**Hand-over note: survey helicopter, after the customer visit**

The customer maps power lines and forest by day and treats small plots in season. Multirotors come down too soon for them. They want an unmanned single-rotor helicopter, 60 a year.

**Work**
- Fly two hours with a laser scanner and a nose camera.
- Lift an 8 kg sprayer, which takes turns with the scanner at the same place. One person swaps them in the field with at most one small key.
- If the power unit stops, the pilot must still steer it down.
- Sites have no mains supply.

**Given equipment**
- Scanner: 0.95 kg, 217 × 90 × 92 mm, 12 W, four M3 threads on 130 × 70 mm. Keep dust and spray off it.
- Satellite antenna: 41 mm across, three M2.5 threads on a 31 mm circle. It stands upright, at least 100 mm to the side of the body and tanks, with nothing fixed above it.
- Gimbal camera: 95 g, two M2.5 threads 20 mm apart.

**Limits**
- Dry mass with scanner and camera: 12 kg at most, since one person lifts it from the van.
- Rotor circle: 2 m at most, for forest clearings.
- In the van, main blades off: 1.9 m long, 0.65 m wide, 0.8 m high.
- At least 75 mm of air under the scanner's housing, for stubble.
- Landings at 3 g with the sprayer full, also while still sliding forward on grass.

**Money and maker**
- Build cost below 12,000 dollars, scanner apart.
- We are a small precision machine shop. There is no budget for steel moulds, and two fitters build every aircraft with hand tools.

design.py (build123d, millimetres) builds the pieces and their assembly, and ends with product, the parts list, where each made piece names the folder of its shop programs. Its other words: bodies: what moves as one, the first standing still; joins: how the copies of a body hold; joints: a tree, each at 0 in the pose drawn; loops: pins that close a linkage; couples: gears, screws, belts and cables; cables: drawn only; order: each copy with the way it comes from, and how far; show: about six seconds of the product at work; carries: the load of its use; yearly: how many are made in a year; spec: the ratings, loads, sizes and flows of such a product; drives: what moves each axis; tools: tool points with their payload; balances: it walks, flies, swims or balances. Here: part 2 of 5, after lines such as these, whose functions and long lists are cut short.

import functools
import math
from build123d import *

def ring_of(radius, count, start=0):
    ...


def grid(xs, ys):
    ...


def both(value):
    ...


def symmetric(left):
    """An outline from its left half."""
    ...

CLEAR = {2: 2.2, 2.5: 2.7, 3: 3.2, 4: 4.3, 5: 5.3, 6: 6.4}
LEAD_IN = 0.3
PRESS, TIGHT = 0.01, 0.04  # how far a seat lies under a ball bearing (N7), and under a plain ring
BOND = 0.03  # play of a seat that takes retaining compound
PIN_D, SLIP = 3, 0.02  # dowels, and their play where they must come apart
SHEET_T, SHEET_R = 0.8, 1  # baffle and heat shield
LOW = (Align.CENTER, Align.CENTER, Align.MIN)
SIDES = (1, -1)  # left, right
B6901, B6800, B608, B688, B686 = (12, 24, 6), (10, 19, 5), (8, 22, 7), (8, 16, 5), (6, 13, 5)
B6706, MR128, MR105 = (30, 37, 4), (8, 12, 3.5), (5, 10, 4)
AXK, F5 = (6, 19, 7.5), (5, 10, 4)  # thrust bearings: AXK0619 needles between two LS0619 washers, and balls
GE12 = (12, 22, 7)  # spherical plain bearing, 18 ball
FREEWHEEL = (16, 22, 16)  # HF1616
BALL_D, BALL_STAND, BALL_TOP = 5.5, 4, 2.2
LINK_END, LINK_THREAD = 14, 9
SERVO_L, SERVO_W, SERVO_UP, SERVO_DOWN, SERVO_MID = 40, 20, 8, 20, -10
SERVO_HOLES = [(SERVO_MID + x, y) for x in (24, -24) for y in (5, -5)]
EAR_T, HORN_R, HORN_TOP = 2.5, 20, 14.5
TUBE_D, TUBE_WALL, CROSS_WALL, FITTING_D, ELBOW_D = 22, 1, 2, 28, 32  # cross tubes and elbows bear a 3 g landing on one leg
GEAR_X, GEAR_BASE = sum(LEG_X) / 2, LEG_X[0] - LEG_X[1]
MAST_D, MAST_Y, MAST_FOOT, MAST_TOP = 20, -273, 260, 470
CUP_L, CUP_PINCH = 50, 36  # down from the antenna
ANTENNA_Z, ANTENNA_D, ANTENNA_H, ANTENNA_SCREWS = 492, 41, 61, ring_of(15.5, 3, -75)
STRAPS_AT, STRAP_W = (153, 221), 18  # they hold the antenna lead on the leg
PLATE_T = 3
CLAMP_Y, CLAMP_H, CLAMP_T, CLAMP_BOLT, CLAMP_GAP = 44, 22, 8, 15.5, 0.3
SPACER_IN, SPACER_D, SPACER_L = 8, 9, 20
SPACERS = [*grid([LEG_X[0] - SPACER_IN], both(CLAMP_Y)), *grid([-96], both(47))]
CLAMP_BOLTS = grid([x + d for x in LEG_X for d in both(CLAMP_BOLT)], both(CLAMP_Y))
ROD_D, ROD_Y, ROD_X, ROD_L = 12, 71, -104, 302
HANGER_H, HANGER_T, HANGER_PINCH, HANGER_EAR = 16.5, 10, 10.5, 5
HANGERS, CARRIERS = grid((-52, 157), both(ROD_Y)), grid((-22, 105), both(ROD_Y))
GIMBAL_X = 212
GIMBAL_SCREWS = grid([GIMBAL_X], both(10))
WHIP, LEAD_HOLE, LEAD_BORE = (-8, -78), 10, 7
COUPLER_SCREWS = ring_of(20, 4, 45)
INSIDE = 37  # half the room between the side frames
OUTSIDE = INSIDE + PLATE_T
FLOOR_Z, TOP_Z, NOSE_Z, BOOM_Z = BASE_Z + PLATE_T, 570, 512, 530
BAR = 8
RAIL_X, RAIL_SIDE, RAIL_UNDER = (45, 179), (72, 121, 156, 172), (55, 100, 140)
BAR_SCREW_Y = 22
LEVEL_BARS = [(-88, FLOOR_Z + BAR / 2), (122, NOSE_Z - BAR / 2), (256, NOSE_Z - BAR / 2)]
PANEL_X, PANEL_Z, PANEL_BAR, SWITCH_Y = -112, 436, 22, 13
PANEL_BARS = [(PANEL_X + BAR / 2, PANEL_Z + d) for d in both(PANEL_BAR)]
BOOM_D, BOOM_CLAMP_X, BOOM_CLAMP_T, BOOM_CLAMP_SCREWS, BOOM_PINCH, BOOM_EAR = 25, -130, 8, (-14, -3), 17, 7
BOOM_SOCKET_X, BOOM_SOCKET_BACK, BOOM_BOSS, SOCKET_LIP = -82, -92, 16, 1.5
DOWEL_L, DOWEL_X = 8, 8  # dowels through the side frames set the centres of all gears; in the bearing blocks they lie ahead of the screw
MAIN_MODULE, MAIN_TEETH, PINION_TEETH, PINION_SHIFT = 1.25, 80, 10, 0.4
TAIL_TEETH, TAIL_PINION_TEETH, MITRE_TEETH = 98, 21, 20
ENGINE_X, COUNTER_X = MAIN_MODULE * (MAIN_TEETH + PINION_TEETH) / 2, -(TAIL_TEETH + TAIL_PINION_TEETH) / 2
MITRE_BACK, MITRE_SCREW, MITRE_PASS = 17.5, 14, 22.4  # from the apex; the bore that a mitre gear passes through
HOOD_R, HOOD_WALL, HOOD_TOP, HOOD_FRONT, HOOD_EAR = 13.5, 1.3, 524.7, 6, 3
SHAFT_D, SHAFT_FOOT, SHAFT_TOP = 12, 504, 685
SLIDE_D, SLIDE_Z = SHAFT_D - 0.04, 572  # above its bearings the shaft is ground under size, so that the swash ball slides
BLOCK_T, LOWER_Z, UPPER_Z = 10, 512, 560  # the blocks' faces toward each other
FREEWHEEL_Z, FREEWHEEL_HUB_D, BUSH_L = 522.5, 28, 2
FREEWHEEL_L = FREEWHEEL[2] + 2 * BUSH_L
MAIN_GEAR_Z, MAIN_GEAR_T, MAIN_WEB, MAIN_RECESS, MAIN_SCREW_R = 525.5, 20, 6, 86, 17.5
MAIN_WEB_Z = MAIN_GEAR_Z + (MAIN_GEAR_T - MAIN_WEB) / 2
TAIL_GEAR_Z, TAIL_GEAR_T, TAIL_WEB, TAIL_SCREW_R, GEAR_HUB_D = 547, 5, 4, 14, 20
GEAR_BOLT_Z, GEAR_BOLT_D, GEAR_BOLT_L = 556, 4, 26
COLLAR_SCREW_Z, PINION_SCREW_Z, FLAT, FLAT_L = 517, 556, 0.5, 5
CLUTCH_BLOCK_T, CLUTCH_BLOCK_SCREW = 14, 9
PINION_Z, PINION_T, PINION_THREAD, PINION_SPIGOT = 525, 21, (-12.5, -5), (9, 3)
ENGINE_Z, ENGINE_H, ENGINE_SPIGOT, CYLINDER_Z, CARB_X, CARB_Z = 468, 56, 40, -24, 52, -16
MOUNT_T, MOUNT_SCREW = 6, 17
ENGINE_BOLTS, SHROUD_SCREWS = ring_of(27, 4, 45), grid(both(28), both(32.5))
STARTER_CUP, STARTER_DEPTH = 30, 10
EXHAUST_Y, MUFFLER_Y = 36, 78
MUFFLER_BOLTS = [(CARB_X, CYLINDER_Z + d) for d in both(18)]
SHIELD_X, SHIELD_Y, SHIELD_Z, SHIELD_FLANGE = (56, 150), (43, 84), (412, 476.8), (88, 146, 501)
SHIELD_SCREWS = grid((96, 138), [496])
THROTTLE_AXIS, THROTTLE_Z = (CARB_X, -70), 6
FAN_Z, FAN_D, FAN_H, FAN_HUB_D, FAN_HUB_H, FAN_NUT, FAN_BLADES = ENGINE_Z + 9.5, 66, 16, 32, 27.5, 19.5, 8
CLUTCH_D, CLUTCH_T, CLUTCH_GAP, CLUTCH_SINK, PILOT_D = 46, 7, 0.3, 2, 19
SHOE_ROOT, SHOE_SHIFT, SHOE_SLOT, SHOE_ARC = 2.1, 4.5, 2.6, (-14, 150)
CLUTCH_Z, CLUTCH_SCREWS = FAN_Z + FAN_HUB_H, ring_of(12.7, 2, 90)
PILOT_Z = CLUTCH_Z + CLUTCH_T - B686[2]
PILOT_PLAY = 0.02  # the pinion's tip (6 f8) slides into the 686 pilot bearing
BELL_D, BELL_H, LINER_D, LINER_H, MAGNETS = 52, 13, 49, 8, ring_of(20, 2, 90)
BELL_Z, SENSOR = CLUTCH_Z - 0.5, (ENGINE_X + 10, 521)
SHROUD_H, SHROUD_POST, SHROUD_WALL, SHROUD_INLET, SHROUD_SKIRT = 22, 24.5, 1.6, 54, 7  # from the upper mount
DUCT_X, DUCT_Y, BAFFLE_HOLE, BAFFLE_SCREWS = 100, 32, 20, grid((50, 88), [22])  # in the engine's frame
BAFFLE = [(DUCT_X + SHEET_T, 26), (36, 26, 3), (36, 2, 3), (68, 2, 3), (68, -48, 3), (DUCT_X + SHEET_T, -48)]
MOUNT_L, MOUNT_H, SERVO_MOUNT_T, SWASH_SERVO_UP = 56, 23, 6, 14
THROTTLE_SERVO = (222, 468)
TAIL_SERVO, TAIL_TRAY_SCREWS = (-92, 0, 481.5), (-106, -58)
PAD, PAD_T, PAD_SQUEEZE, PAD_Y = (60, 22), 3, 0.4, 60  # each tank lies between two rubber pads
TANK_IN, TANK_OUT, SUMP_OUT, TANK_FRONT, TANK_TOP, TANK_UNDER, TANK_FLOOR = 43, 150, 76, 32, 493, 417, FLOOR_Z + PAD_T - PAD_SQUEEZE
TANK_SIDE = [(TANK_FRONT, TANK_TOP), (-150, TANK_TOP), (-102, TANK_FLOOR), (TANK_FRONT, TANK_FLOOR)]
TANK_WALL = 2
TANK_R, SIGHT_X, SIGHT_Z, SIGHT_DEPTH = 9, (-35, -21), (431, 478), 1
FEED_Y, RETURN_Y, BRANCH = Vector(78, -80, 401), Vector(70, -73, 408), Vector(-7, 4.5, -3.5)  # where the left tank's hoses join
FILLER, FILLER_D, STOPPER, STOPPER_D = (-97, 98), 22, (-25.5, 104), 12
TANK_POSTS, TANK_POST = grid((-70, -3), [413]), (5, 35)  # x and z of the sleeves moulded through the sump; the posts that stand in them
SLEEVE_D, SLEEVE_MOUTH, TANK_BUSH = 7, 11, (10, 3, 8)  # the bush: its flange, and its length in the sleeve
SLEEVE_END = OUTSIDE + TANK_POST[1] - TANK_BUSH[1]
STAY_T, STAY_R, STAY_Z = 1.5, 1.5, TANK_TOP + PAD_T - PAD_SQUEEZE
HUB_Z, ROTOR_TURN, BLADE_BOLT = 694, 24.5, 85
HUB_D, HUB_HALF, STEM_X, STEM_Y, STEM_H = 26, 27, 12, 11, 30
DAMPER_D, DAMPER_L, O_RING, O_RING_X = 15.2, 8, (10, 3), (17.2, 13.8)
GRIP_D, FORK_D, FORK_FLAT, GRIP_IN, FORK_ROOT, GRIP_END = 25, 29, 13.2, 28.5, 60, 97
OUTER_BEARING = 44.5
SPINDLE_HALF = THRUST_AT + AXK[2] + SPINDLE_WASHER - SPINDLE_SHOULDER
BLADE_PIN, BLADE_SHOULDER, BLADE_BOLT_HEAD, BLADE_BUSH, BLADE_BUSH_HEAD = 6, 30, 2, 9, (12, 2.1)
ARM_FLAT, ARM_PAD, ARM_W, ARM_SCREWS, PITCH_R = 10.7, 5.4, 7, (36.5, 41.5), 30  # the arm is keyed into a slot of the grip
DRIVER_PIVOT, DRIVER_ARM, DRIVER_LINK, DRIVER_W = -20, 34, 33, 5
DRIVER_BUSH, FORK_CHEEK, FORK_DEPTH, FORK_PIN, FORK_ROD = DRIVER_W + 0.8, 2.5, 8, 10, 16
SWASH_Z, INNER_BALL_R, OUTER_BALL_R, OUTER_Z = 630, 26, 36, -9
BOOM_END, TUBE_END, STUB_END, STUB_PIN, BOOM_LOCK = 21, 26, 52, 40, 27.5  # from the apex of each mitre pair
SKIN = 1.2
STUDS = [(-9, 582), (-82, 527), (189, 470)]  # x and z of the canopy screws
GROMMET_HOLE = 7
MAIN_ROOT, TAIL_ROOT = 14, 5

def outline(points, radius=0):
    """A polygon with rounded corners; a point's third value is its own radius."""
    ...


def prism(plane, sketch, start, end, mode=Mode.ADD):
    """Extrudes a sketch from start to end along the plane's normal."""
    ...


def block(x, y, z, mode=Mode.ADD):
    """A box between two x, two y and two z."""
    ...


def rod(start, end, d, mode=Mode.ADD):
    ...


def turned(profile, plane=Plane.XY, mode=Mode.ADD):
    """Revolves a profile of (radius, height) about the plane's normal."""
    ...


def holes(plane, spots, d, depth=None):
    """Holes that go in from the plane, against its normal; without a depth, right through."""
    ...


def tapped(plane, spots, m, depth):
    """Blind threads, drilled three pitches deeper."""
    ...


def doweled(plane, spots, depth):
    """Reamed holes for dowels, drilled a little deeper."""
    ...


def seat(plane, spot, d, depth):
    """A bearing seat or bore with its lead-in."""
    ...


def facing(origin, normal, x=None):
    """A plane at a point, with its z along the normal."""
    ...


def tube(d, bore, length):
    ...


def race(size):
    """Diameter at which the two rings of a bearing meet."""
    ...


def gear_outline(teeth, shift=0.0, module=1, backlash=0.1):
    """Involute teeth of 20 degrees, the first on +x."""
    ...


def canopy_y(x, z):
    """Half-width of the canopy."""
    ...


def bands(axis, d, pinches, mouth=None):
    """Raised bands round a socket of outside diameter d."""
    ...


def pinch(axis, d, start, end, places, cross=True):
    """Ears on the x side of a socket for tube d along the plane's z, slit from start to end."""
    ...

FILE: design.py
def make_strap():
    """Hook and loop tape round the leg and the lead behind it."""
    with BuildPart() as strap:
        for wall, mode in ((1.2, Mode.ADD), (0, Mode.SUBTRACT)):
            with BuildSketch(Plane.XY.offset(-STRAP_W / 2)):
                Circle(TUBE_D / 2 + wall)
                with Locations((0, TUBE_D / 2)):
                    Circle(3.4 + wall)
            extrude(amount=STRAP_W, mode=mode)
    return strap.part


CUP_NECK = Plane((0, 0, 0), (0, 1, 0), (0, 0, -1))


def make_antenna_cup():
    depth = ANTENNA_Z - MAST_TOP
    with BuildPart() as cup:
        turned([(5, 0), (ANTENNA_D / 2, 0), (ANTENNA_D / 2, -5), (MAST_D / 2 + 2, -28), (MAST_D / 2 + 2, -CUP_L), (5, -CUP_L)])
        bands(CUP_NECK, MAST_D + 4, [CUP_PINCH], CUP_L)
        pinch(CUP_NECK, MAST_D, CUP_PINCH - 7, CUP_L, [CUP_PINCH])
        seat(CUP_NECK.offset(CUP_L), (0, 0), MAST_D + 0.2, CUP_L - depth)
        holes(Plane.XY, ANTENNA_SCREWS, CLEAR[2.5] + 0.2)
        holes(Plane.XY.offset(-4), ANTENNA_SCREWS, 6, 40)
    return cup.part


def make_helical_antenna():
    with BuildPart() as antenna:
        turned([(0, 0), (ANTENNA_D / 2, 0), (ANTENNA_D / 2, 6), (ANTENNA_D / 2 - 0.6, 7), (18, ANTENNA_H, 3), (0, ANTENNA_H)])
        holes(Plane.XY.offset(6), ANTENNA_SCREWS, 2.5, 6)
    return antenna.part


def make_tube_clamp():
    """One half of a clamp on a cross tube."""
    end = CLAMP_BOLT + 4
    with BuildPart() as half:
        prism(Plane.XZ, outline([(-end, CLAMP_GAP), (end, CLAMP_GAP), (end, CLAMP_H, 1.5), (-end, CLAMP_H, 1.5)]), -CLAMP_T / 2, CLAMP_T / 2)
        holes(Plane.XZ, [(0, 0)], TUBE_D)
        holes(Plane.XY, grid(both(CLAMP_BOLT), [0]), CLEAR[3])
        tapped(Plane.XY.offset(CLAMP_H), [(SPACER_IN, 0)], 3, 8)
    return half.part


def make_front_spacer():
    return tube(SPACER_D, CLEAR[3], SPACER_L)


def make_rear_spacer():
    with BuildPart() as spacer:
        Cylinder(SPACER_D / 2, SPACER_L, align=LOW)
        tapped(Plane.XY.offset(SPACER_L), [(0, 0)], 3, 6.5)
        tapped(Plane.XY.reverse(), [(0, 0)], 3, 6.5)
    return spacer.part


def make_rod_clamp():
    r = ROD_D / 2 + 2.5
    with BuildPart() as clamp:
        prism(Plane.YZ, outline([(6, HANGER_H, 1), (6, 9, 3.5), (r, 5, 4), (r, -4, 5), (HANGER_EAR, -7.5, 3.5), (HANGER_EAR, -14.5, 1),
                                 (-HANGER_EAR, -14.5, 1), (-HANGER_EAR, -7.5, 3.5), (-r, -4, 5), (-r, 5, 4), (-6, 9, 3.5), (-6, HANGER_H, 1)]), -HANGER_T / 2, HANGER_T / 2)
        holes(Plane.YZ, [(0, 0)], ROD_D + 0.02)
        block(both(HANGER_T), (0.5, 1.5), (-20, 0), Mode.SUBTRACT)
        holes(Plane.XZ, [(0, -HANGER_PINCH)], 3)
        rod((0, 1, -HANGER_PINCH), (0, 10, -HANGER_PINCH), CLEAR[3], Mode.SUBTRACT)
        tapped(Plane.XY.offset(HANGER_H), [(0, 0)], 3, 6)
    return clamp.part


def plate(edge, windows=(), screws=(), others=()):
    """A flat plate; others are pairs of a diameter and its places."""
    with BuildPart() as piece:
        prism(Plane.XY, edge, 0, PLATE_T)
        for window in windows:
            prism(Plane.XY, outline(window, 3.5), 0, PLATE_T, Mode.SUBTRACT)
        for d, spots in [(CLEAR[3], screws), *others]:
            if spots:
                holes(Plane.XY, spots, d)
    return piece.part


def truss(x0, x1, half, web=5):
    """Four triangular windows that leave a diagonal cross."""
    mid, dy = (x0 + x1) / 2, web * math.hypot(1, 2 * half / (x1 - x0))
    dx = dy * (x1 - x0) / (2 * half)
    return [*([(x0 + dx, s * half), (x1 - dx, s * half), (mid, s * dy)] for s in SIDES),
            *([(x, half - dy), (x, dy - half), (mid + way * dx, 0)] for x, way in ((x0, -1), (x1, 1)))]


def make_saddle_plate():
    return plate(outline(symmetric([(-112, 52), (200, 52), (222, 34)]), 5), [*truss(-92, 50, 36), *truss(62, 204, 36)], [*CLAMP_BOLTS, *SPACERS])


def make_deck_plate():
    edge = symmetric([(-92, 52), (-62, 79), (-40, 79), (-20, 60), (125, 60), (145, 79), (167, 79), (196, 52), (196, 20), (GIMBAL_X + 18, 18)])
    return plate(outline(edge, 5), [*truss(-66, 46, 42), *truss(58, 170, 42)], [*CLAMP_BOLTS, *HANGERS], [(CLEAR[2.5], GIMBAL_SCREWS), (8, [(GIMBAL_X - 11, 0)])])


def make_payload_plate():
    edge = symmetric([(-31, 86), (2, 86), (22, 66), (80, 66), (96, 80), (114, 80)])
    windows = [[(-19, 56), (-19, -56), (20, -20), (20, 20)], [(103, 50), (103, -50), (84, -26), (84, 26)], *([(2, s * 56), (92, s * 56), (72, s * 33), (28, s * 33)] for s in SIDES)]
    return plate(outline(edge, 5), windows, [*CARRIERS, *((GEAR_X + x, y) for x, y in COUPLER_SCREWS)], [(LEAD_HOLE, [(GEAR_X, 0)]), (6.4, [WHIP])])


def make_whip_antenna():
    with BuildPart() as whip:
        turned([(0, 8), (3, 8), (3, 0), (5, 0), (5, -8), (0, -8)])
        turned([(0, 0), (4.4, 0), (1.8, -50, 1.5), (0, -50)], facing((0, 0, -6), (-0.2, 0, 1)))
    return whip.part


def frame_screws():
    """x and z of the screws that go through each side frame into what lies between them."""
    return [*grid((0, COUNTER_X), [UPPER_Z + BLOCK_T / 2]),
            *grid([ENGINE_X + d for d in both(CLUTCH_BLOCK_SCREW)], [TOP_Z - CLUTCH_BLOCK_T / 2]),
            *grid([ENGINE_X + d for d in both(MOUNT_SCREW)], (ENGINE_Z + MOUNT_T / 2, ENGINE_Z - ENGINE_H - MOUNT_T / 2)),
            *LEVEL_BARS, *PANEL_BARS,
            *(spot for spot in grid((BOOM_SOCKET_X, BOOM_CLAMP_X), [BOOM_Z + d for d in BOOM_CLAMP_SCREWS]) if spot not in STUDS),
            *grid(TAIL_TRAY_SCREWS, [TAIL_SERVO[2] - SERVO_MOUNT_T / 2])]


SOCKET_DOWEL = sum(BOOM_CLAMP_SCREWS) / 2
FRAME_DOWELS = [*grid([ENGINE_X], (ENGINE_Z + MOUNT_T / 2, ENGINE_Z - ENGINE_H - MOUNT_T / 2, TOP_Z - CLUTCH_BLOCK_T / 2)),
                *grid([DOWEL_X], (LOWER_Z - BLOCK_T / 2, UPPER_Z + BLOCK_T / 2)), (BOOM_SOCKET_X, BOOM_Z + SOCKET_DOWEL)]
STAY_SCREWS = grid((0, COUNTER_X), [LOWER_Z - BLOCK_T / 2])
THROTTLE_SCREWS = [(THROTTLE_SERVO[0] - x, THROTTLE_SERVO[1] + y) for x, y in SERVO_HOLES]


def make_side_frame():
    edge = [(PANEL_X, FLOOR_Z, 1), (RAIL_X[1], FLOOR_Z, 1), (184, 420), (200, 448), (266, 452), (266, NOSE_Z, 2), (100, NOSE_Z), (82, TOP_Z), (2, TOP_Z),
            (-1, 590), (-17, 590), (-20, TOP_Z), (-92, TOP_Z), (-104, 533), (-136, 533, 3), (-136, 510, 3), (PANEL_X, 502)]
    x, z = THROTTLE_SERVO[0] - SERVO_MID, THROTTLE_SERVO[1]
    windows = [[(84, 418), (166, 418), (166, 490), (84, 490)],
               [(-53, 521), (53, 521), (53, 553), (18, 553), (11, 560), (-11, 560), (-18, 553), (-53, 553)],  # the gears come out here
               [(-88, 543), (-64, 543), (-64, 557), (-85, 557)],
               [(-94, 418), (-28, 418), (-94, 464)], [(10, 416), (10, 494), (-36, 494), (-42, 468), (-74, 466)],
               [(x + u * 20.5, z + v * 10.5, 2.2) for u, v in ((1, 1), (1, -1), (-1, -1), (-1, 1))]]
    screws = [*frame_screws(), *STAY_SCREWS, *STUDS, *TANK_POSTS, *grid(RAIL_SIDE, [FLOOR_Z + BAR / 2])]
    return plate(outline(edge, 5), windows, screws,
                 [(CLEAR[2.5], THROTTLE_SCREWS), (PIN_D + SLIP, FRAME_DOWELS), (3, SHIELD_SCREWS), (5.1, [SENSOR]), (10, [(74, 538), (182, 497)])])


BASE_SCREWS = [*grid(RAIL_UNDER, both(OUTSIDE + BAR / 2)), *grid([LEVEL_BARS[0][0]], both(BAR_SCREW_Y))]


def make_base_plate():
    edge = symmetric([(PANEL_X, 48), (-92, SUMP_OUT - 4), (18, SUMP_OUT - 4), (38, 50), (190, 50), (200, 36)])
    return plate(outline(edge, 5), [*truss(98, 186, 31, 4), [(-76, 30), (4, 30), (4, -30), (-76, -30)]], [*BASE_SCREWS, *SPACERS], [(68, [(ENGINE_X, 0)])])


def make_rail():
    with BuildPart() as rail:
        block(RAIL_X, both(BAR / 2), both(BAR / 2))
        holes(Plane.XZ, grid(RAIL_SIDE, [0]), 3)
        holes(Plane.XY, grid(RAIL_UNDER, [0]), 3)
        holes(Plane.XY, [(SPACERS[0][0], 0)], CLEAR[3])
    return rail.part


def side_threads(spots, dowel=None):
    """M3 threads for the frame screws and a hole for the frame's dowel, in both sides of a piece."""
    for side in SIDES:
        face = facing((0, side * INSIDE, 0), (0, side, 0))
        tapped(face, [(x, -side * z) for x, z in spots], 3, 8)
        if dowel:
            doweled(face, [(dowel[0], -side * dowel[1])], DOWEL_L - PLATE_T)


def make_cross_bar():
    with BuildPart() as bar:
        Box(BAR, 2 * INSIDE, BAR)
        side_threads([(0, 0)])
        holes(Plane.XY, grid([0], both(BAR_SCREW_Y)), 3)
    return bar.part


def make_switch_panel():
    return plate(outline(grid([32], (-27, 27)) + grid([-32], (27, -27)), 4), (), grid(both(BAR_SCREW_Y), both(PANEL_BAR)), [(6.2, grid(both(SWITCH_Y), [0]))])


def make_bearing_block():
    """Carries the main shaft and the countershaft; z = 0 is the face with the seats."""
    edge = symmetric([(COUNTER_X - HOOD_R, 8, 8), (COUNTER_X - 5, 15), (COUNTER_X - 5, INSIDE, 1), (COUNTER_X + 5, INSIDE, 1), (COUNTER_X + 5, 15), (COUNTER_X + 16, 5),
                      (-20, 5), (-12, 14, 6), (-5, 18), (-5, INSIDE, 1), (DOWEL_X + 4, INSIDE, 1), (DOWEL_X + 4, 16), (16.5, 8, 12)])
    with BuildPart() as piece:
        prism(Plane.XY, outline(edge, 5.5), -BLOCK_T, 0)
        for x, size in ((0, B6901), (COUNTER_X, B686)):
            seat(Plane.XY, (x, 0), size[1] - PRESS, size[2])
            holes(Plane.XY, [(x, 0)], size[1] - 3)
        holes(Plane.XY, grid((0, COUNTER_X), both(BAR_SCREW_Y)), 3)
        side_threads(grid((0, COUNTER_X), [-BLOCK_T / 2]), (DOWEL_X, -BLOCK_T / 2))
    return piece.part


def make_clutch_block():
    end = CLUTCH_BLOCK_SCREW + 4
    edge = symmetric([(-15, 10, 10), (-6, 18), (-6, 23), (-end, 27, 2), (-end, INSIDE, 1), (end, INSIDE, 1), (end, 27, 2), (6, 23), (6, 18), (15, 10, 10)])
    with BuildPart() as piece:
        prism(Plane.XY, outline(edge, 4.2), -CLUTCH_BLOCK_T, 0)
        seat(Plane.XY, (0, 0), B608[1] - PRESS, B608[2])
        holes(Plane.XY, [(0, 0)], B608[1] - 3)
        tapped(Plane.XY, grid([0], both(BAR_SCREW_Y)), 3, 8)
        side_threads(grid(both(CLUTCH_BLOCK_SCREW), [-CLUTCH_BLOCK_T / 2]), (0, -CLUTCH_BLOCK_T / 2))
    return piece.part


SOCKET_FACE = COUNTER_X - MITRE_BACK + SOCKET_LIP


def make_boom_socket():
    """The boom's front plug stops on its lip, which sets the mesh of the front mitre gears; a screw locks it there."""
    face, back, lock = (x - BOOM_SOCKET_X for x in (SOCKET_FACE, BOOM_SOCKET_BACK, COUNTER_X - BOOM_LOCK))
    wings = symmetric([(-19, INSIDE, 1), (2, INSIDE, 1), (2, BOOM_BOSS, 4.2), (BOOM_BOSS, BOOM_BOSS, 9.7)])
    with BuildPart() as piece:
        prism(Plane.YZ, outline([(y, z, r) for z, y, r in wings]), -BOOM_CLAMP_T / 2, face)
        prism(Plane.YZ, outline(symmetric([(-BOOM_BOSS, BOOM_BOSS), (BOOM_BOSS, BOOM_BOSS)]), 9.7), back, face)
        seat(Plane.YZ.offset(back).reverse(), (0, 0), BOOM_D + 0.02, face - SOCKET_LIP - back)
        holes(Plane.YZ, [(0, 0)], MITRE_PASS)
        holes(Plane.XY.offset(BOOM_BOSS), [(lock, 0)], CLEAR[3], BOOM_BOSS)
        side_threads(grid([0], BOOM_CLAMP_SCREWS), (0, SOCKET_DOWEL))
    return piece.part


def make_mitre_hood():
    """It stands on the lower bearing block and keeps the grease on the front mitre gears."""
    axis, rear = BOOM_Z - LOWER_Z, SOCKET_FACE - COUNTER_X + 0.1
    with BuildPart() as hood:
        prism(Plane.XY, outline(symmetric([(-4, BAR_SCREW_Y + 4), (4, BAR_SCREW_Y + 4)]), 3.9), 0, HOOD_EAR)
        for wall, mode in ((0, Mode.ADD), (HOOD_WALL, Mode.SUBTRACT)):
            rod((0, 0, 0), (0, 0, HOOD_TOP - LOWER_Z - wall), 2 * (HOOD_R - wall) - 0.4, mode)
            rod((rear, 0, axis), (HOOD_FRONT - wall, 0, axis), 2 * (HOOD_R - wall), mode)
        holes(Plane.XY, [(0, 0)], B686[0] + 0.5)
        holes(Plane.XY, grid([0], both(BAR_SCREW_Y)), 3.4)
    return hood.part


def make_boom_clamp():
    edge = symmetric([(-19, INSIDE, 1), (2, INSIDE, 1), (2, 17, 3.5), (11, 13, 8), (13.5, BOOM_EAR, 3.1), (BOOM_PINCH + 4, BOOM_EAR, 1.5)])
    with BuildPart() as clamp:
        prism(Plane.YZ, outline([(y, z, r) for z, y, r in edge]), -BOOM_CLAMP_T / 2, BOOM_CLAMP_T / 2)
        seat(Plane.YZ.offset(-BOOM_CLAMP_T / 2).reverse(), (0, 0), BOOM_D + 0.02, BOOM_CLAMP_T)
        holes(Plane.YZ, grid(both(20.5), [-9]), 9)
        block(both(BOOM_CLAMP_T), both(0.5), (0, 30), Mode.SUBTRACT)
        holes(Plane.XZ, [(0, BOOM_PINCH)], 3)
        rod((0, 0, BOOM_PINCH), (0, 10, BOOM_PINCH), CLEAR[3], Mode.SUBTRACT)
        side_threads(grid([0], BOOM_CLAMP_SCREWS))
    return clamp.part


def servo_window():
    return outline([(SERVO_MID + x, y) for x, y in symmetric([(-SERVO_L / 2 - 0.3, SERVO_W / 2 + 0.3), (SERVO_L / 2 + 0.3, SERVO_W / 2 + 0.3)])], 2.7)


def make_servo_mount():
    """In the servo's own frame; it stands on its -y edge."""
    with BuildPart() as mount:
        prism(Plane.XY, outline([(SERVO_MID + x, y) for x, y in symmetric([(-MOUNT_L / 2, SWASH_SERVO_UP), (MOUNT_L / 2, SWASH_SERVO_UP)])], 2), -SERVO_MOUNT_T, 0)
        prism(Plane.XY, servo_window(), -SERVO_MOUNT_T, 0, Mode.SUBTRACT)
        block(both(60), (MOUNT_H - SWASH_SERVO_UP - 1.5, 20), both(10), Mode.SUBTRACT)
        holes(Plane.XY, SERVO_HOLES, 2.5)
        tapped(Plane.XZ.offset(SWASH_SERVO_UP), [(x, -SERVO_MOUNT_T / 2) for x, _ in SERVO_HOLES[::2]], 2.5, 5.8)
    return mount.part


def make_tail_servo_tray():
    """In the servo's own frame, whose x points aft."""
    rear, front = (TAIL_SERVO[0] - x for x in TAIL_TRAY_SCREWS)
    left, right = TAIL_SERVO[1] - INSIDE, TAIL_SERVO[1] + INSIDE
    edge = [(rear + 4, left, 1), (rear + 4, right, 1), (rear - 4, right, 1), (rear - 4, 14), (front + 4, 14), (front + 4, right, 1), (front - 4, right, 1),
            (front - 4, left, 1), (front + 4, left, 1), (front + 4, -14), (rear - 4, -14), (rear - 4, left, 1)]
    with BuildPart() as tray:
        prism(Plane.XY, outline(edge, 5.5), -SERVO_MOUNT_T, 0)
        prism(Plane.XY, servo_window(), -SERVO_MOUNT_T, 0, Mode.SUBTRACT)
        holes(Plane.XY, SERVO_HOLES, 2.5)
        for y, way in ((left, -1), (right, 1)):
            tapped(facing((0, y, -SERVO_MOUNT_T / 2), (0, way, 0)), grid((rear, front), [0]), 3, 8)
    return tray.part


def make_engine_mount():
    edge = symmetric([(-33, INSIDE, 2), (33, INSIDE, 2)])
    with BuildPart() as mount:
        prism(Plane.XY, outline(edge), -MOUNT_T / 2, MOUNT_T / 2)
        holes(Plane.XY, [(0, 0)], ENGINE_SPIGOT)
        holes(Plane.XY, ENGINE_BOLTS, CLEAR[4])
        holes(Plane.XY, SHROUD_SCREWS, 3)
        side_threads(grid(both(MOUNT_SCREW), [0]), (0, 0))
    return mount.part


def make_engine():
    """Crankcase, magneto, finned cylinder, plug cap and carburettor, from the upper mounting face."""
    barrel = facing((0, 0, CYLINDER_Z), (1, 0, 0))
    intake, spigot = facing((CARB_X, 0, CARB_Z), (0, -1, 0)), ENGINE_SPIGOT / 2 - 0.01
    with BuildPart() as engine:
        turned([(7.1, 2), (spigot, 2), (spigot, 0), (32, 0), (32, -10), (27, -13), (27, -40), (34, -44), (34, -ENGINE_H), (spigot, -ENGINE_H), (spigot, -ENGINE_H - 2), (7.1, -ENGINE_H - 2)])
        turned([(0, 20), (20, 20), (20, 97), (8, 99), (8, 106), (6, 106), (6, 110), (8.5, 110), (8.5, 128, 4), (0, 128)], barrel)
        for x in range(37, 98, 6):
            prism(barrel, outline(symmetric([(-31, 27), (31, 27)]), 9), x, x + 1.6)
        prism(intake, outline(symmetric([(-14, 16), (14, 16)]), 5), 0, 52)
        prism(intake, outline(symmetric([(-17, 18), (17, 18)]), 3), 52, 80)
        turned([(8, 60), (13, 60), (13, 84), (11, 86), (11, 93), (15, 98), (15, 100), (12, 100), (8, 92)], intake)
        holes(intake.offset(80), [(0, 0)], 16, 6)
        turned([(0, 16), (14, 16), (14, 21, 2), (0, 21)], facing((CARB_X, -66, CARB_Z), (1, 0, 0)))  # metering diaphragm
        for x in both(9):
            rod((CARB_X + x, -70, CARB_Z - 17), (CARB_X + x, -70, CARB_Z - 27), 4)  # feed and return nipples
        block((CARB_X - 13, CARB_X + 13), (0, EXHAUST_Y), (CYLINDER_Z - 24, CYLINDER_Z + 24))
        holes(Plane.XZ.offset(-EXHAUST_Y + 14), [(CARB_X, CYLINDER_Z)], 18, 14)
        holes(Plane.XZ.offset(-EXHAUST_Y + 12), MUFFLER_BOLTS, 5, 12)
        holes(Plane.XY, ENGINE_BOLTS, 4, 9)
        holes(Plane.XY.offset(9 - ENGINE_H), ENGINE_BOLTS, 4, 9)
        holes(Plane.XY.offset(CARB_Z + 18), [THROTTLE_AXIS], 4.1, 8)
    return engine.part


def make_crankshaft():
    """With the fan's key at its top, and at its foot the notched cup that the starter's pawls catch."""
    seat_z, cup, rim, r = FAN_Z - ENGINE_Z, -ENGINE_H - 2.5, -ENGINE_H - MOUNT_T - STARTER_DEPTH + 1, STARTER_CUP / 2
    with BuildPart() as crank:
        turned([(0, cup - 2), (r - 1.5, cup - 2), (r - 1.5, rim), (r, rim), (r, cup), (7.05, cup), (7.05, seat_z), (5, seat_z), (5, seat_z + FAN_NUT - 0.5), (4, seat_z + FAN_NUT - 0.5),
                (4, seat_z + FAN_HUB_H), (0, seat_z + FAN_HUB_H)])
        block(both(r + 1), both(3), (rim, rim + 6), Mode.SUBTRACT)
        block((0, 6.2), both(1.5), (seat_z + 1, seat_z + FAN_NUT - 1.5))  # key 3 x 3
    return crank.part


def make_throttle_lever():
    with BuildPart() as lever:
        rod((0, 0, CARB_Z + 10.1 - THROTTLE_Z), (0, 0, 0), 4)
        rod((0, 0, CARB_Z + 18.1 - THROTTLE_Z), (0, 0, 0), 8)
        prism(Plane.XY, outline([(-4, 0), (4, 0), (3, HORN_R + 3, 2.5), (-3, HORN_R + 3, 2.5)]), -3, 0)
        holes(Plane.XY, [(0, HORN_R)], 2)
    return lever.part


def make_starter():
    """Its pawl carrier reaches into the crankshaft's cup; the pawls swing out only while the cord is pulled."""
    r = STARTER_CUP / 2
    with BuildPart() as starter:
        turned([(0, 0), (r - 2.5, 0), (r - 2.5, -STARTER_DEPTH), (r + 1, -STARTER_DEPTH), (r + 1, 0), (32, 0), (32, -3), (22.5, -3), (22.5, -26, 4), (0, -26)])
        rod((0, 0, -19), (0, 58, -19), 7)
        rod((-18, 60, -19), (18, 60, -19), 11)
        holes(Plane.XY, ENGINE_BOLTS, CLEAR[4], 3)
    return starter.part

def make_muffler():
    with BuildPart() as muffler:
        block((CARB_X - 44, CARB_X + 34), (OUTSIDE + 4, MUFFLER_Y), (CYLINDER_Z - 32, CYLINDER_Z + 24))
        fillet(muffler.edges(), 3)
        block((CARB_X - 13, CARB_X + 13), (EXHAUST_Y, OUTSIDE + 5), (CYLINDER_Z - 24, CYLINDER_Z + 24))
        outlet = facing((CARB_X + 18, 66, CYLINDER_Z - 26), (0, 0.6, -1))
        turned([(7, 0), (8, 0), (8, 44), (7, 44)], outlet)
        holes(Plane.XZ.offset(-EXHAUST_Y), [(CARB_X, CYLINDER_Z)], 18, 14)
        holes(Plane.XZ, MUFFLER_BOLTS, CLEAR[5])
    return muffler.part


def make_heat_shield():
    """It roofs the muffler and walls it off from the tank and the canopy, 7 mm of air away; outboard it is open."""
    (x0, x1), (low, top), (start, end, edge), r = SHIELD_X, SHIELD_Z, SHIELD_FLANGE, SHEET_R + SHEET_T
    with BuildPart() as shield:
        prism(Plane.XZ, outline([(x0, low), (x0, top, r), (x1, top, r), (x1, low), (x1 - SHEET_T, low), (x1 - SHEET_T, top - SHEET_T, SHEET_R),
                                 (x0 + SHEET_T, top - SHEET_T, SHEET_R), (x0 + SHEET_T, low)]), -SHIELD_Y[1], -SHIELD_Y[0])
        prism(Plane.YZ, outline([(OUTSIDE, edge), (OUTSIDE, top - SHEET_T, r), (SHIELD_Y[1], top - SHEET_T), (SHIELD_Y[1], top), (OUTSIDE + SHEET_T, top, SHEET_R), (OUTSIDE + SHEET_T, edge)]), start, end)
        holes(Plane.XZ, SHIELD_SCREWS, 3.4)
    return shield.part


def make_fan():
    with BuildPart() as fan:
        with BuildSketch() as blades:
            Circle(FAN_HUB_D / 2)
            with PolarLocations(FAN_D / 4, FAN_BLADES, 22.5):
                Rectangle(FAN_D / 2 + 2, 2.5)
            fillet(blades.vertices().filter_by(lambda v: math.hypot(v.X, v.Y) < FAN_HUB_D / 2 + 0.1), 3.2)
            Circle(FAN_D / 2, mode=Mode.INTERSECT)
        extrude(amount=FAN_H)
        Cylinder(FAN_D / 2, 2, align=LOW)
        Cylinder(FAN_HUB_D / 2, FAN_HUB_H, align=LOW)
        holes(Plane.XY, [(0, 0)], 10)
        holes(Plane.XY.offset(FAN_HUB_H), [(0, 0)], PILOT_D, FAN_HUB_H - FAN_NUT)
        block((0, 6.4), both(1.5), (0, FAN_NUT), Mode.SUBTRACT)
        tapped(Plane.XY.offset(FAN_HUB_H), CLUTCH_SCREWS, 3, 7)
    return fan.part


def make_clutch():
    """Two heavy leading shoes on thin roots: they touch the liner at 4,500 rpm and carry about 5 N m at 11,200."""
    r = CLUTCH_D / 2 - SHOE_ROOT - SHOE_SHIFT - SHOE_SLOT / 2
    arc = Edge.make_circle(r, Plane((SHOE_SHIFT, 0, 0)), *SHOE_ARC)
    with BuildSketch() as slot:
        SlotArc(arc, SHOE_SLOT)
        SlotCenterPoint(arc.end_point() * 1.6, arc.end_point(), SHOE_SLOT)
    with BuildPart() as clutch:
        Cylinder(CLUTCH_D / 2, CLUTCH_T, align=LOW)
        rod((0, 0, -1), (0, 0, 0), PILOT_D - 0.03)
        for x, y in CLUTCH_SCREWS:
            prism(Plane((0, 0, 0), (x, y, 0), (0, 0, 1)), slot.sketch, 0, CLUTCH_T, Mode.SUBTRACT)
        holes(Plane.XY, CLUTCH_SCREWS, CLEAR[3])
        holes(Plane.XY.offset(CLUTCH_T), CLUTCH_SCREWS, 6, CLUTCH_SINK)
        seat(Plane.XY.offset(CLUTCH_T), (0, 0), B686[1] - PRESS, B686[2])  # for the pilot bearing of the pinion
        holes(Plane.XY, [(0, 0)], 10)
    return clutch.part


def make_bell():
    """It is centred on the pinion's spigot and screwed up against its teeth."""
    top, bore, step = PINION_Z - BELL_Z, PINION_SPIGOT[0] / 2 + 0.01, PINION_Z - BELL_Z - PINION_SPIGOT[1] - 0.5
    with BuildPart() as bell:
        turned([(4, LINER_H), (LINER_D / 2, LINER_H), (LINER_D / 2, 0), (BELL_D / 2, 0), (BELL_D / 2, BELL_H - 0.5), (BELL_D / 2 - 0.5, BELL_H),
                (8, BELL_H), (8, top), (bore, top), (bore, step), (4, step)])
        holes(Plane.XY, ring_of(14.5, 6), 7)
        holes(Plane.XY, MAGNETS, 3.05)
    return bell.part


def make_liner():
    return tube(LINER_D - 0.04, CLUTCH_D + 2 * CLUTCH_GAP, LINER_H)


PINION_SEAT, PINION_TIP = TOP_Z - B608[2] - PINION_Z, PILOT_Z - PINION_Z


def make_pinion():
    """It runs in a bearing on each side of its teeth: the 608 in the clutch block locates it, and its tip, greased with MoS2 paste, floats in the clutch's pilot bearing."""
    clip, (start, relief), spigot, step, pilot = PINION_SEAT + B608[2], PINION_THREAD, PINION_SPIGOT[0] / 2, -PINION_SPIGOT[1], (B686[0] - PILOT_PLAY) / 2
    with BuildPart() as pinion:
        turned([(0, PINION_TIP), (pilot - LEAD_IN, PINION_TIP), (pilot, PINION_TIP + LEAD_IN), (pilot, start), (3.2, start), (4, start + 0.8), (4, relief), (3.1, relief), (3.1, step),
                (spigot, step), (spigot, 0), (5, 0), (5, PINION_SEAT), (4, PINION_SEAT), (4, clip), (3, clip), (3, clip + 0.75), (4, clip + 0.75), (4, clip + 2), (3.7, clip + 2.3), (0, clip + 2.3)])
        prism(Plane.XY, gear_outline(PINION_TEETH, PINION_SHIFT, MAIN_MODULE), 0, PINION_T)
    return pinion.part


def make_shroud():
    """The fan's casing, and the roof of the duct over the cylinder."""
    r = FAN_D / 2 + 3

    def duct(wall):
        with BuildSketch() as plan:
            Circle(r - wall)
            add(outline(symmetric([(0, DUCT_Y - wall), (DUCT_X - wall, DUCT_Y - wall, 4 - wall)])))
        return plan.sketch
    with BuildPart() as shroud:
        prism(Plane.XY, duct(0), 0, SHROUD_H)
        for x, y in SHROUD_SCREWS[2:]:
            prism(Plane((0, 0, 0), (x, y, 0), (0, 0, 1)), outline(symmetric([(0, 2), (math.hypot(x, y), 2)])), 0, SHROUD_H)
        prism(Plane.XY, duct(SHROUD_WALL), 0, SHROUD_H - SHROUD_WALL, Mode.SUBTRACT)
        block((r - 2, DUCT_X), both(INSIDE), (0, SHROUD_SKIRT), Mode.SUBTRACT)
        for x, y in SHROUD_SCREWS:
            rod((x, y, 0), (x, y, SHROUD_POST), 8)
        for side in SIDES:
            for x, z in BAFFLE_SCREWS:
                rod((x, side * DUCT_Y, z - MOUNT_T), (x, side * (DUCT_Y - 10), z - MOUNT_T), 7)
        holes(Plane.XZ, [(x, z - MOUNT_T) for x, z in BAFFLE_SCREWS], 2.3)
        holes(Plane.XY, SHROUD_SCREWS, 3.4)
        holes(Plane.XY, [(0, 0)], SHROUD_INLET)
    return shroud.part


def make_baffle():
    """It carries the duct down round the cylinder, so that the air leaves only through the fins."""
    x, y, r = DUCT_X + SHEET_T, DUCT_Y + SHEET_T, SHEET_R + SHEET_T
    with BuildPart() as baffle:
        prism(Plane.XY, outline([(0, y), (x, y, r), (x, -y, r), (0, -y), (0, -DUCT_Y), (DUCT_X, -DUCT_Y, SHEET_R), (DUCT_X, DUCT_Y, SHEET_R), (0, DUCT_Y)]), -60, 60)
        prism(Plane.XZ, outline(BAFFLE), -INSIDE, INSIDE, Mode.INTERSECT)
        holes(Plane.XZ, BAFFLE_SCREWS, CLEAR[3])
        holes(Plane.YZ, [(0, CYLINDER_Z)], BAFFLE_HOLE)
    return baffle.part


def make_main_shaft():
    length, step, r, slide = SHAFT_TOP - SHAFT_FOOT, SLIDE_Z - SHAFT_FOOT, SHAFT_D / 2, SLIDE_D / 2
    with BuildPart() as shaft:
        turned([(0, 0), (r - 0.5, 0), (r, 0.5), (r, step), (slide, step), (slide, length - 0.5), (slide - 0.5, length), (0, length)])
        holes(Plane.XZ, [(0, GEAR_BOLT_Z - SHAFT_FOOT)], GEAR_BOLT_D + SLIP)
        holes(Plane.XZ, [(0, HUB_Z + DRIVER_PIVOT - SHAFT_FOOT)], 4.1)
    return shaft.part


def make_collar():
    top = FREEWHEEL_Z - LOWER_Z - 0.1
    with BuildPart() as collar:
        turned([(SHAFT_D / 2 + 0.01, 0), (7.5, 0), (7.5, 0.5), (11, 0.5), (11, top), (SHAFT_D / 2 + 0.01, top)])
        holes(Plane.XZ.offset(11), [(0, COLLAR_SCREW_Z - LOWER_Z)], 4, 8)
    return collar.part


def make_freewheel_hub():
    r, flange = FREEWHEEL_HUB_D / 2, MAIN_WEB_Z - FREEWHEEL_Z
    with BuildPart() as hub:
        turned([(0, 0), (r, 0), (r, flange - 4), (21, flange - 4), (21, flange), (r, flange), (r, FREEWHEEL_L - 0.5), (r - 0.5, FREEWHEEL_L), (0, FREEWHEEL_L)])
        seat(Plane.XY.offset(FREEWHEEL_L), (0, 0), FREEWHEEL[1] - TIGHT, FREEWHEEL_L)
        holes(Plane.XY, ring_of(MAIN_SCREW_R, 4), 3)
    return hub.part


def make_freewheel_bush():
    """Carries the main gear while the rotor overruns the engine."""
    return tube(FREEWHEEL[1], FREEWHEEL[0] + 0.08, BUSH_L)


def make_freewheel_sleeve():
    """The rollers' raceway; the cross bolt takes its torque to the shaft."""
    with BuildPart() as sleeve:
        add(tube(FREEWHEEL[0], SHAFT_D + 0.02, UPPER_Z - FREEWHEEL_Z))
        chamfer(sleeve.edges().filter_by(GeomType.CIRCLE).group_by(SortBy.RADIUS)[-1], 0.5)
        holes(Plane.XZ, [(0, GEAR_BOLT_Z - FREEWHEEL_Z)], GEAR_BOLT_D + SLIP)
    return sleeve.part


def make_main_gear():
    """Its teeth bend with 29 MPa in the loaded hover."""
    with BuildPart() as gear:
        prism(Plane.XY, gear_outline(MAIN_TEETH, -PINION_SHIFT, MAIN_MODULE), 0, MAIN_GEAR_T)
        for face in (Plane.XY.offset(MAIN_GEAR_T), Plane.XY.reverse()):
            holes(face, [(0, 0)], MAIN_RECESS, MAIN_WEB_Z - MAIN_GEAR_Z)
        holes(Plane.XY, [(0, 0)], FREEWHEEL_HUB_D + 0.05)
        holes(Plane.XY, ring_of(MAIN_SCREW_R, 4), CLEAR[3])
        holes(Plane.XY, ring_of(32, 8, 22.5), 12)
    return gear.part


def make_tail_gear():
    with BuildPart() as gear:
        prism(Plane.XY, gear_outline(TAIL_TEETH), 0, TAIL_GEAR_T)
        holes(Plane.XY.offset(TAIL_GEAR_T), [(0, 0)], 88, TAIL_GEAR_T - TAIL_WEB)
        holes(Plane.XY, [(0, 0)], GEAR_HUB_D + 0.05)
        holes(Plane.XY, ring_of(TAIL_SCREW_R, 4, 45), CLEAR[3])
        holes(Plane.XY, ring_of(32, 12), 12)
    return gear.part


def make_gear_hub():
    """z = 0 is the face that the tail gear lies on."""
    r, foot, top, bore = GEAR_HUB_D / 2, FREEWHEEL_Z + FREEWHEEL_L + 0.2 - TAIL_GEAR_Z, UPPER_Z - 0.5 - TAIL_GEAR_Z, FREEWHEEL[0] / 2 + 0.01
    with BuildPart() as hub:
        turned([(bore, foot), (17.5, foot), (17.5, 0), (r, 0), (r, top - LEAD_IN), (r - LEAD_IN, top), (bore, top)])
        holes(Plane.XY, ring_of(TAIL_SCREW_R, 4, 45), 3)
        holes(Plane.XZ, [(0, GEAR_BOLT_Z - TAIL_GEAR_Z)], GEAR_BOLT_D + SLIP)
    return hub.part


COUNTER_FOOT = LOWER_Z - B686[2]
COUNTER_FLATS = (BOOM_Z - MITRE_SCREW - COUNTER_FOOT, PINION_SCREW_Z - COUNTER_FOOT)


def make_countershaft():
    with BuildPart() as shaft:
        Cylinder(B686[0] / 2, UPPER_Z + B686[2] - COUNTER_FOOT, align=LOW)
        chamfer(shaft.edges().filter_by(GeomType.CIRCLE), LEAD_IN)
        for z in COUNTER_FLATS:
            block((B686[0] / 2 - FLAT, 5), both(5), (z - FLAT_L / 2, z + FLAT_L / 2), Mode.SUBTRACT)
    return shaft.part


TAIL_PINION_Z = TAIL_GEAR_Z - 0.5


def make_tail_pinion():
    top = UPPER_Z - TAIL_PINION_Z
    with BuildPart() as pinion:
        prism(Plane.XY, gear_outline(TAIL_PINION_TEETH), 0, TAIL_GEAR_T + 1)
        turned([(0, 1), (7, 1), (7, top - 1), (4, top - 1), (4, top), (0, top)])
        holes(Plane.XY, [(0, 0)], B686[0] + 0.02)
        holes(Plane.YZ.offset(7), [(0, PINION_SCREW_Z - TAIL_PINION_Z)], 3, 6)
    return pinion.part


@functools.cache
def make_mitre_gear():
    """Module 1, 20 teeth, the apex at the origin and the hub toward -z; a tooth and the set screw lie on +x."""
    cone = MITRE_TEETH / 2

    def tooth(scale):
        points = [(-1.4, 0.92), (-0.4, 0.84), (0.3, 0.58), (1, 0.24)]
        return Wire.make_polygon([Vector(cone + up * 0.707, side * half, -cone + up * 0.707) * scale for side in SIDES for up, half in points[::side]])
    with BuildPart() as gear:
        turned([(3, -7.75), (6.5, -7.75), (9.15, -10.85), (8.4, -11.6), (7, -11.6), (7, 0.5 - MITRE_BACK), (4, 0.5 - MITRE_BACK), (4, -MITRE_BACK), (3, -MITRE_BACK)])
        with PolarLocations(0, MITRE_TEETH):
            add(Solid.make_loft([tooth(0.99), tooth(0.73)], ruled=True))
        holes(Plane.YZ.offset(7), [(0, -MITRE_SCREW)], 3, 6)
    return gear.part


@functools.cache
def tank_body(wall):
    """The left tank, or the room inside its wall."""
    section = [(TANK_IN, TANK_FLOOR), (SUMP_OUT, TANK_FLOOR), (SUMP_OUT + 4, TANK_UNDER, TANK_R), (TANK_OUT, TANK_UNDER + 2), (TANK_OUT, TANK_TOP), (TANK_IN, TANK_TOP)]
    edge = outline(section)
    rear = Vector(TANK_SIDE[2][1] - TANK_TOP, 0, TANK_SIDE[1][0] - TANK_SIDE[2][0])
    with BuildPart() as body:
        prism(Plane.YZ, Face(edge.outer_wire().offset_2d(-wall, Kind.INTERSECTION)) if wall else edge, -200, TANK_FRONT - wall)
        split(bisect_by=facing((TANK_SIDE[1][0], 0, TANK_TOP), rear).offset(-wall), keep=Keep.BOTTOM)
        blend = body.faces().filter_by(GeomType.CYLINDER)[0].edges().filter_by(Axis.X)
        fillet(body.edges() - blend, TANK_R - wall)
        (x0, x1), (z0, z1) = SIGHT_X, SIGHT_Z
        rims = [Plane.XZ.offset(depth + wall - TANK_OUT) * outline([(x0 - by, z0 - by), (x1 + by, z0 - by), (x1 + by, z1 + by), (x0 - by, z1 + by)], 2 + by)
                for depth, by in ((SIGHT_DEPTH, wall / 4), (-SIGHT_DEPTH, wall / 4 + 4 * SIGHT_DEPTH))]
        loft(rims, ruled=True, mode=Mode.SUBTRACT)
        sleeve, mouth = SLEEVE_D / 2 + wall, SLEEVE_MOUTH / 2 + wall
        for x, z in TANK_POSTS:
            turned([(0, OUTSIDE), (sleeve, OUTSIDE), (sleeve, SLEEVE_END - wall), (mouth, SLEEVE_END - wall, 0.9 * wall), (mouth, TANK_OUT), (0, TANK_OUT)],
                   facing((x, 0, z), (0, 1, 0)), Mode.SUBTRACT)
    return body.part


@functools.cache
def make_left_tank():
    with BuildPart() as tank:
        add(tank_body(0))
        add(tank_body(TANK_WALL), mode=Mode.SUBTRACT)
        holes(Plane.XY.offset(TANK_TOP), [FILLER], FILLER_D, 4)
        holes(Plane.XY.offset(TANK_TOP), [STOPPER], STOPPER_D, 4)
    return tank.part


def make_right_tank():
    return mirror(make_left_tank(), Plane.XZ)


def make_hose_clip():
    with BuildPart() as clip:
        prism(Plane.XY, outline(symmetric([(-8, 6.5), (8, 6.5)]), 1.5), 0, 1.5)
        prism(Plane.XZ, outline([(-7, 1), (7, 1), (7, 8.5, 3.5), (-7, 8.5, 3.5)]), -2, 2)
        prism(Plane.XZ, outline([(-5.7, 1.5), (5.7, 1.5), (5.7, 7.2, 2.4), (-5.7, 7.2, 2.4)]), -2, 2, Mode.SUBTRACT)
    return clip.part


def make_hose_joint():
    """A Y whose stem points along x."""
    with BuildPart() as joint:
        rod((-3, 0, 0), (3, 0, 0), 5.5)
        for d, mode in ((3.6, Mode.ADD), (2, Mode.SUBTRACT)):
            rod((-9, 0, 0), (9, 0, 0), d, mode)
            rod((0, 0, 0), BRANCH, d - 0.2, mode)
    return joint.part


def make_tank_pad():
    with BuildPart() as pad:
        with BuildSketch():
            RectangleRounded(*PAD, 3)
        extrude(amount=PAD_T)
    return pad.part


def make_tank_post():
    with BuildPart() as post:
        add(tube(TANK_POST[0], 0, TANK_POST[1]))
        for face in (Plane.XY.offset(TANK_POST[1]), Plane.XY.reverse()):
            holes(face, [(0, 0)], 3, 9)
    return post.part


def make_tank_bush():
    """The origin lies on the outer face of its flange."""
    d, flange, length = TANK_BUSH
    with BuildPart() as bush:
        turned([(TANK_POST[0] / 2, 0), (d / 2, 0), (d / 2, -flange), (SLEEVE_D / 2, -flange), (SLEEVE_D / 2, -flange - length), (TANK_POST[0] / 2, -flange - length)])
    return bush.part


def make_filler_neck():
    with BuildPart() as neck:
        turned([(9, -6), (FILLER_D / 2 - 0.5, -6), (FILLER_D / 2, -3), (FILLER_D / 2, 0), (14, 0), (14, 3), (12, 4), (12, 36), (9, 36)])
    return neck.part


def make_filler_cap():
    with BuildPart() as cap:
        turned([(12, -11), (16, -11), (16, 3, 1.5), (0, 3), (0, 0), (12, 0)])
        holes(Plane.XY, ring_of(18.5, 10), 7)
    return cap.part


def make_stopper():
    """Expanding stopper with its feed and return nipples."""
    with BuildPart() as stopper:
        turned([(0, -8), (STOPPER_D / 2, -8), (STOPPER_D / 2, 0), (12, 0), (12, 3), (0, 3)])
        for y in both(3.4):
            rod((0, y, 0), (0, y, 9), 3.4)
        holes(Plane.XY, grid([0], both(3.4)), 2)
    return stopper.part


STAY_RISE, STAY_HALF = LOWER_Z - BLOCK_T / 2 - STAY_Z, -COUNTER_X / 2
STAY_PLAN = symmetric([(0, STAY_HALF + 6, 0), (PAD_Y + PAD[1] / 2 + 2 - OUTSIDE, STAY_HALF + 6, 6)])


def make_tank_stay():
    """x points outboard from the frame, z = 0 lies on the tank's upper pad."""
    with BuildPart() as stay:
        prism(Plane.XZ, outline([(0, STAY_RISE + 6), (0, 0, STAY_R + STAY_T), (90, 0), (90, STAY_T), (STAY_T, STAY_T, STAY_R), (STAY_T, STAY_RISE + 6)]), -40, 40)
        prism(Plane.XY, outline(STAY_PLAN), 0, 40, Mode.INTERSECT)
        holes(Plane.YZ, grid(both(STAY_HALF), [STAY_RISE]), 3.4)
    return stay.part


GROMMET_H = 7
POST_L = [round(canopy_y(x, z) - SKIN / 2 - GROMMET_H / 2 - OUTSIDE, 1) for x, z in STUDS]


def make_post(k):
    """Stands between a side frame and a grommet of the canopy."""
    length = POST_L[k]
    with BuildPart() as post:
        turned([(0, 0), (4, 0), (4, length), (0, length)])
        tapped(Plane.XY.offset(length), [(0, 0)], 3, 6)
        tapped(Plane.XY.reverse(), [(0, 0)], 3, 6)
    return post.part


def make_lead_grommet():
    r = LEAD_HOLE / 2
    with BuildPart() as grommet:
        turned([(LEAD_BORE / 2, -1.5), (r + 0.2, -1.5), (r + 0.9, 0), (r, 0), (r, PLATE_T), (r + 2, PLATE_T), (r + 2, PLATE_T + 2, 1), (LEAD_BORE / 2, PLATE_T + 2)])
    return grommet.part


def make_grommet():
    with BuildPart() as grommet:
        turned([(2, 0), (4.5, 0, 0.8), (4.5, 1.6), (GROMMET_HOLE / 2, 2.2), (GROMMET_HOLE / 2, GROMMET_H - 2.2), (4.5, GROMMET_H - 1.6), (4.5, GROMMET_H, 0.8), (2, GROMMET_H)])
    return grommet.part


def make_hub():
    with BuildSketch() as stem:
        Circle(HUB_D / 2)
        Rectangle(2 * STEM_Y, STEM_H, align=(Align.CENTER, Align.MAX))
        fillet(stem.vertices().filter_by(lambda v: -STEM_H + 1 < v.Y < -1), 6.5)
    with BuildPart() as hub:
        rod((-HUB_HALF, 0, 0), (HUB_HALF, 0, 0), HUB_D)
        prism(Plane.YZ, stem.sketch, -STEM_X, STEM_X)
        for way in SIDES:
            seat(facing((way * HUB_HALF, 0, 0), (way, 0, 0)), (0, 0), DAMPER_D, HUB_HALF - O_RING_X[1] + 1.7)
        holes(Plane.YZ, [(0, 0)], B6800[0] + 1)
        seat(Plane.XY.offset(-STEM_H).reverse(), (0, 0), SLIDE_D + 0.02, STEM_H + SHAFT_TOP - HUB_Z)
        holes(Plane.XZ, [(0, DRIVER_PIVOT)], 4.1)
    return hub.part


def make_spindle():
    with BuildPart() as spindle:
        Cylinder(B6800[0] / 2, 2 * SPINDLE_HALF)
        chamfer(spindle.edges().filter_by(GeomType.CIRCLE), LEAD_IN)
        for way in SIDES:
            tapped(facing((0, 0, way * SPINDLE_HALF), (0, 0, way)), [(0, 0)], 5, 11)
    return spindle.part


def make_damper():
    """The spindle rocks on the O-rings until it meets this bush."""
    r, out = B6800[0] / 2 + 0.15, GRIP_IN - HUB_HALF
    with BuildPart() as damper:
        turned([(r, -DAMPER_L), (DAMPER_D / 2 - 0.33, -DAMPER_L), (DAMPER_D / 2 - 0.03, 0.3 - DAMPER_L), (DAMPER_D / 2 - 0.03, 0), (10, 0), (10, out - 0.5), (6.3, out - 0.5), (6.3, out), (r, out)])
    return damper.part


def fork(root, gap, end):
    """The round-bottomed slot that takes a blade's root."""
    prism(Plane.XZ, outline([(root, gap / 2, gap / 2 - 0.01), (root, -gap / 2, gap / 2 - 0.01), (end + 1, -gap / 2), (end + 1, gap / 2)]), -20, 20, Mode.SUBTRACT)


def stack_bore(bearing, start, d, end):
    """A grip's bore: the outer bearing's seat, its lead-in, and room for the thrust bearing."""
    r, rim = (bearing[1] - PRESS) / 2, start + bearing[2]
    turned([(0, start), (r, start), (r, rim), (d / 2, rim + 0.5), (d / 2, end), (0, end)], Plane.YZ, Mode.SUBTRACT)


def bolt_flats(start, height):
    """Flats for the blade bolt and its nut."""
    for way in SIDES:
        block((start, start + 40), both(20), (way * height, way * 20), Mode.SUBTRACT)


def make_grip():
    r, big = GRIP_D / 2, FORK_D / 2
    with BuildPart() as grip:
        turned([(0, GRIP_IN), (r - 0.5, GRIP_IN), (r, GRIP_IN + 0.5), (r, 50), (big, 62), (big, GRIP_END), (0, GRIP_END)], Plane.YZ)
        seat(Plane.YZ.offset(GRIP_IN).reverse(), (0, 0), B6800[1] - PRESS, B6800[2])
        stack_bore(B6800, OUTER_BEARING, AXK[1] + 0.2, GRIP_END)
        holes(Plane.YZ, [(0, 0)], 13.5)
        fork(FORK_ROOT, MAIN_ROOT + 0.04, GRIP_END)
        prism(Plane.XY, outline(symmetric([(0, big + 0.5), (GRIP_END - 0.5, big + 0.5, big)])), -20, 20, Mode.INTERSECT)
        bolt_flats(BLADE_BOLT - 9, FORK_FLAT)
        prism(Plane.XZ, outline(symmetric([(0, ARM_W / 2 + 0.01), (ARM_SCREWS[1] + 7.5, ARM_W / 2 + 0.01, 3.1)])), ARM_FLAT, 20, Mode.SUBTRACT)
        holes(Plane.XY, [(BLADE_BOLT, 0)], BLADE_BUSH)
        holes(Plane.XZ.offset(ARM_FLAT), grid(ARM_SCREWS, [0]), 2.5, ARM_FLAT)
    return grip.part


def make_blade_bush():
    """It bridges the grip's bore from the cheek to the blade, so that the bolt works in close double shear."""
    (d, head), r, foot = BLADE_BUSH_HEAD, BLADE_BUSH / 2 - 0.01, MAIN_ROOT / 2 + 0.02 - FORK_FLAT
    with BuildPart() as bush:
        turned([(0, foot), (r - LEAD_IN, foot), (r, foot + LEAD_IN), (r, 0), (d / 2, 0), (d / 2, head), (0, head)])
        holes(Plane.XY, [(0, 0)], BLADE_PIN + SLIP)
    return bush.part


def make_thrust_spacer(size):
    return tube(size[1] - 0.2, race(size) + 1, 0.5)


def make_pitch_arm():
    pad, end = -ARM_FLAT - ARM_PAD, ARM_SCREWS[1] + 4
    with BuildPart() as arm:
        prism(Plane.XY, outline([(end, -ARM_FLAT, 0), (end, pad, 1), (31, pad, 4), (12, -PITCH_R - 3.5, 4), (BALL_STAND, -PITCH_R - 3.5, 1), (BALL_STAND, 3.5 - PITCH_R, 1),
                                 (11, 3.5 - PITCH_R, 4), (27, -14, 4), (30, -ARM_FLAT, 0)]), -ARM_W / 2, ARM_W / 2)
        holes(Plane.XZ, grid(ARM_SCREWS, [0]), CLEAR[2.5])
        tapped(Plane.YZ.offset(BALL_STAND).reverse(), [(-PITCH_R, 0)], 2, 5)
    return arm.part


def make_driver_arm():
    """From its pivot on the hub's cross bolt."""
    near = -STEM_Y - 0.02
    with BuildPart() as arm:
        block((-6, 23), (near - DRIVER_W, near), both(6))
        block((17, 23), (near, DRIVER_W / 2), both(6))
        block((17, DRIVER_ARM + 6), both(DRIVER_W / 2), both(6))
        prism(Plane.XZ, outline(symmetric([(-4.5, 4.5, 4.4), (DRIVER_ARM + 4.5, 4.5, 4.4)])), -20, 20, Mode.INTERSECT)
        holes(Plane.XZ, [(0, 0)], 6.03)
        holes(Plane.XZ, [(DRIVER_ARM, 0)], PIN_D)
    return arm.part


def make_driver_link():
    """A fork round the driver arm, in the frame of the ball link that is screwed to it."""
    gap = DRIVER_W / 2 + 0.03
    with BuildPart() as link:
        prism(Plane.XY, outline(symmetric([(LINK_END, 3), (LINK_END + 6, gap + FORK_CHEEK), (DRIVER_LINK + 3.5, gap + FORK_CHEEK, 1.5)])), -3.5, 3.5)
        prism(Plane.XY, outline(symmetric([(DRIVER_LINK - FORK_DEPTH, gap, 2.1), (DRIVER_LINK + 5, gap)])), -4, 4, Mode.SUBTRACT)
        holes(Plane.XZ, [(DRIVER_LINK, 0)], PIN_D + 0.03)
        holes(Plane.YZ, [(0, 0)], 2.5)
    return link.part


def make_driver_bush():
    length = DRIVER_W + 0.05
    with BuildPart() as bush:
        turned([(2.05, 0), (3, 0), (3, length), (4.5, length), (4.5, DRIVER_BUSH), (2.05, DRIVER_BUSH)])
    return bush.part


def make_swash_ball():
    with BuildPart() as ball:
        Sphere(9)
        Box(20, 20, 10, mode=Mode.INTERSECT)
        Hole(GE12[0] / 2)
    return ball.part


def make_swash_ball_seat():
    with BuildPart() as ring:
        Cylinder(GE12[1] / 2, GE12[2])
        Sphere(9.03, mode=Mode.SUBTRACT)
    return ring.part


def lobed(r, lobes):
    """A disc with blended arms, each given by its angle, reach and width."""
    with BuildSketch() as plan:
        Circle(r)
        for angle, reach, width in lobes:
            with PolarLocations(reach / 2, 1, angle):
                Rectangle(reach, width)
        fillet(plan.vertices().filter_by(lambda v: abs(math.hypot(v.X, v.Y) - r) < 0.01 and abs(v.Y) > 0.01), 3.2)
    return plan.sketch


def radial(angle, r, z=0):
    """A plane at radius r that faces outward."""
    way = Vector(*ring_of(1, 1, angle)[0])
    return Plane(way * r + (0, 0, z), (0, 0, 1), way)


def make_inner_swash_ring():
    reach, shoulder, r = INNER_BALL_R - BALL_STAND, OUTER_Z + B6706[2] / 2, (B6706[0] - BOND) / 2
    with BuildPart() as ring:
        prism(Plane.XY, lobed(16, [(a, reach, 7) for a in range(0, 360, 90)]), -3.5, 3.5)
        turned([(0, 4.7), (13, 4.7), (14, 3.5), (15.9, 3.5), (15.9, shoulder), (r, shoulder), (r, shoulder - 4.2), (14.7, shoulder - 4.5), (0, shoulder - 4.5)])
        seat(Plane.XY.offset(shoulder - 4.5).reverse(), (0, 0), GE12[1] + BOND, GE12[2] / 2 - shoulder + 4.5)
        holes(Plane.XY, [(0, 0)], 20.5)
        for a in range(0, 360, 90):
            tapped(radial(a, reach), [(0, 0)], 2, 5)
    return ring.part
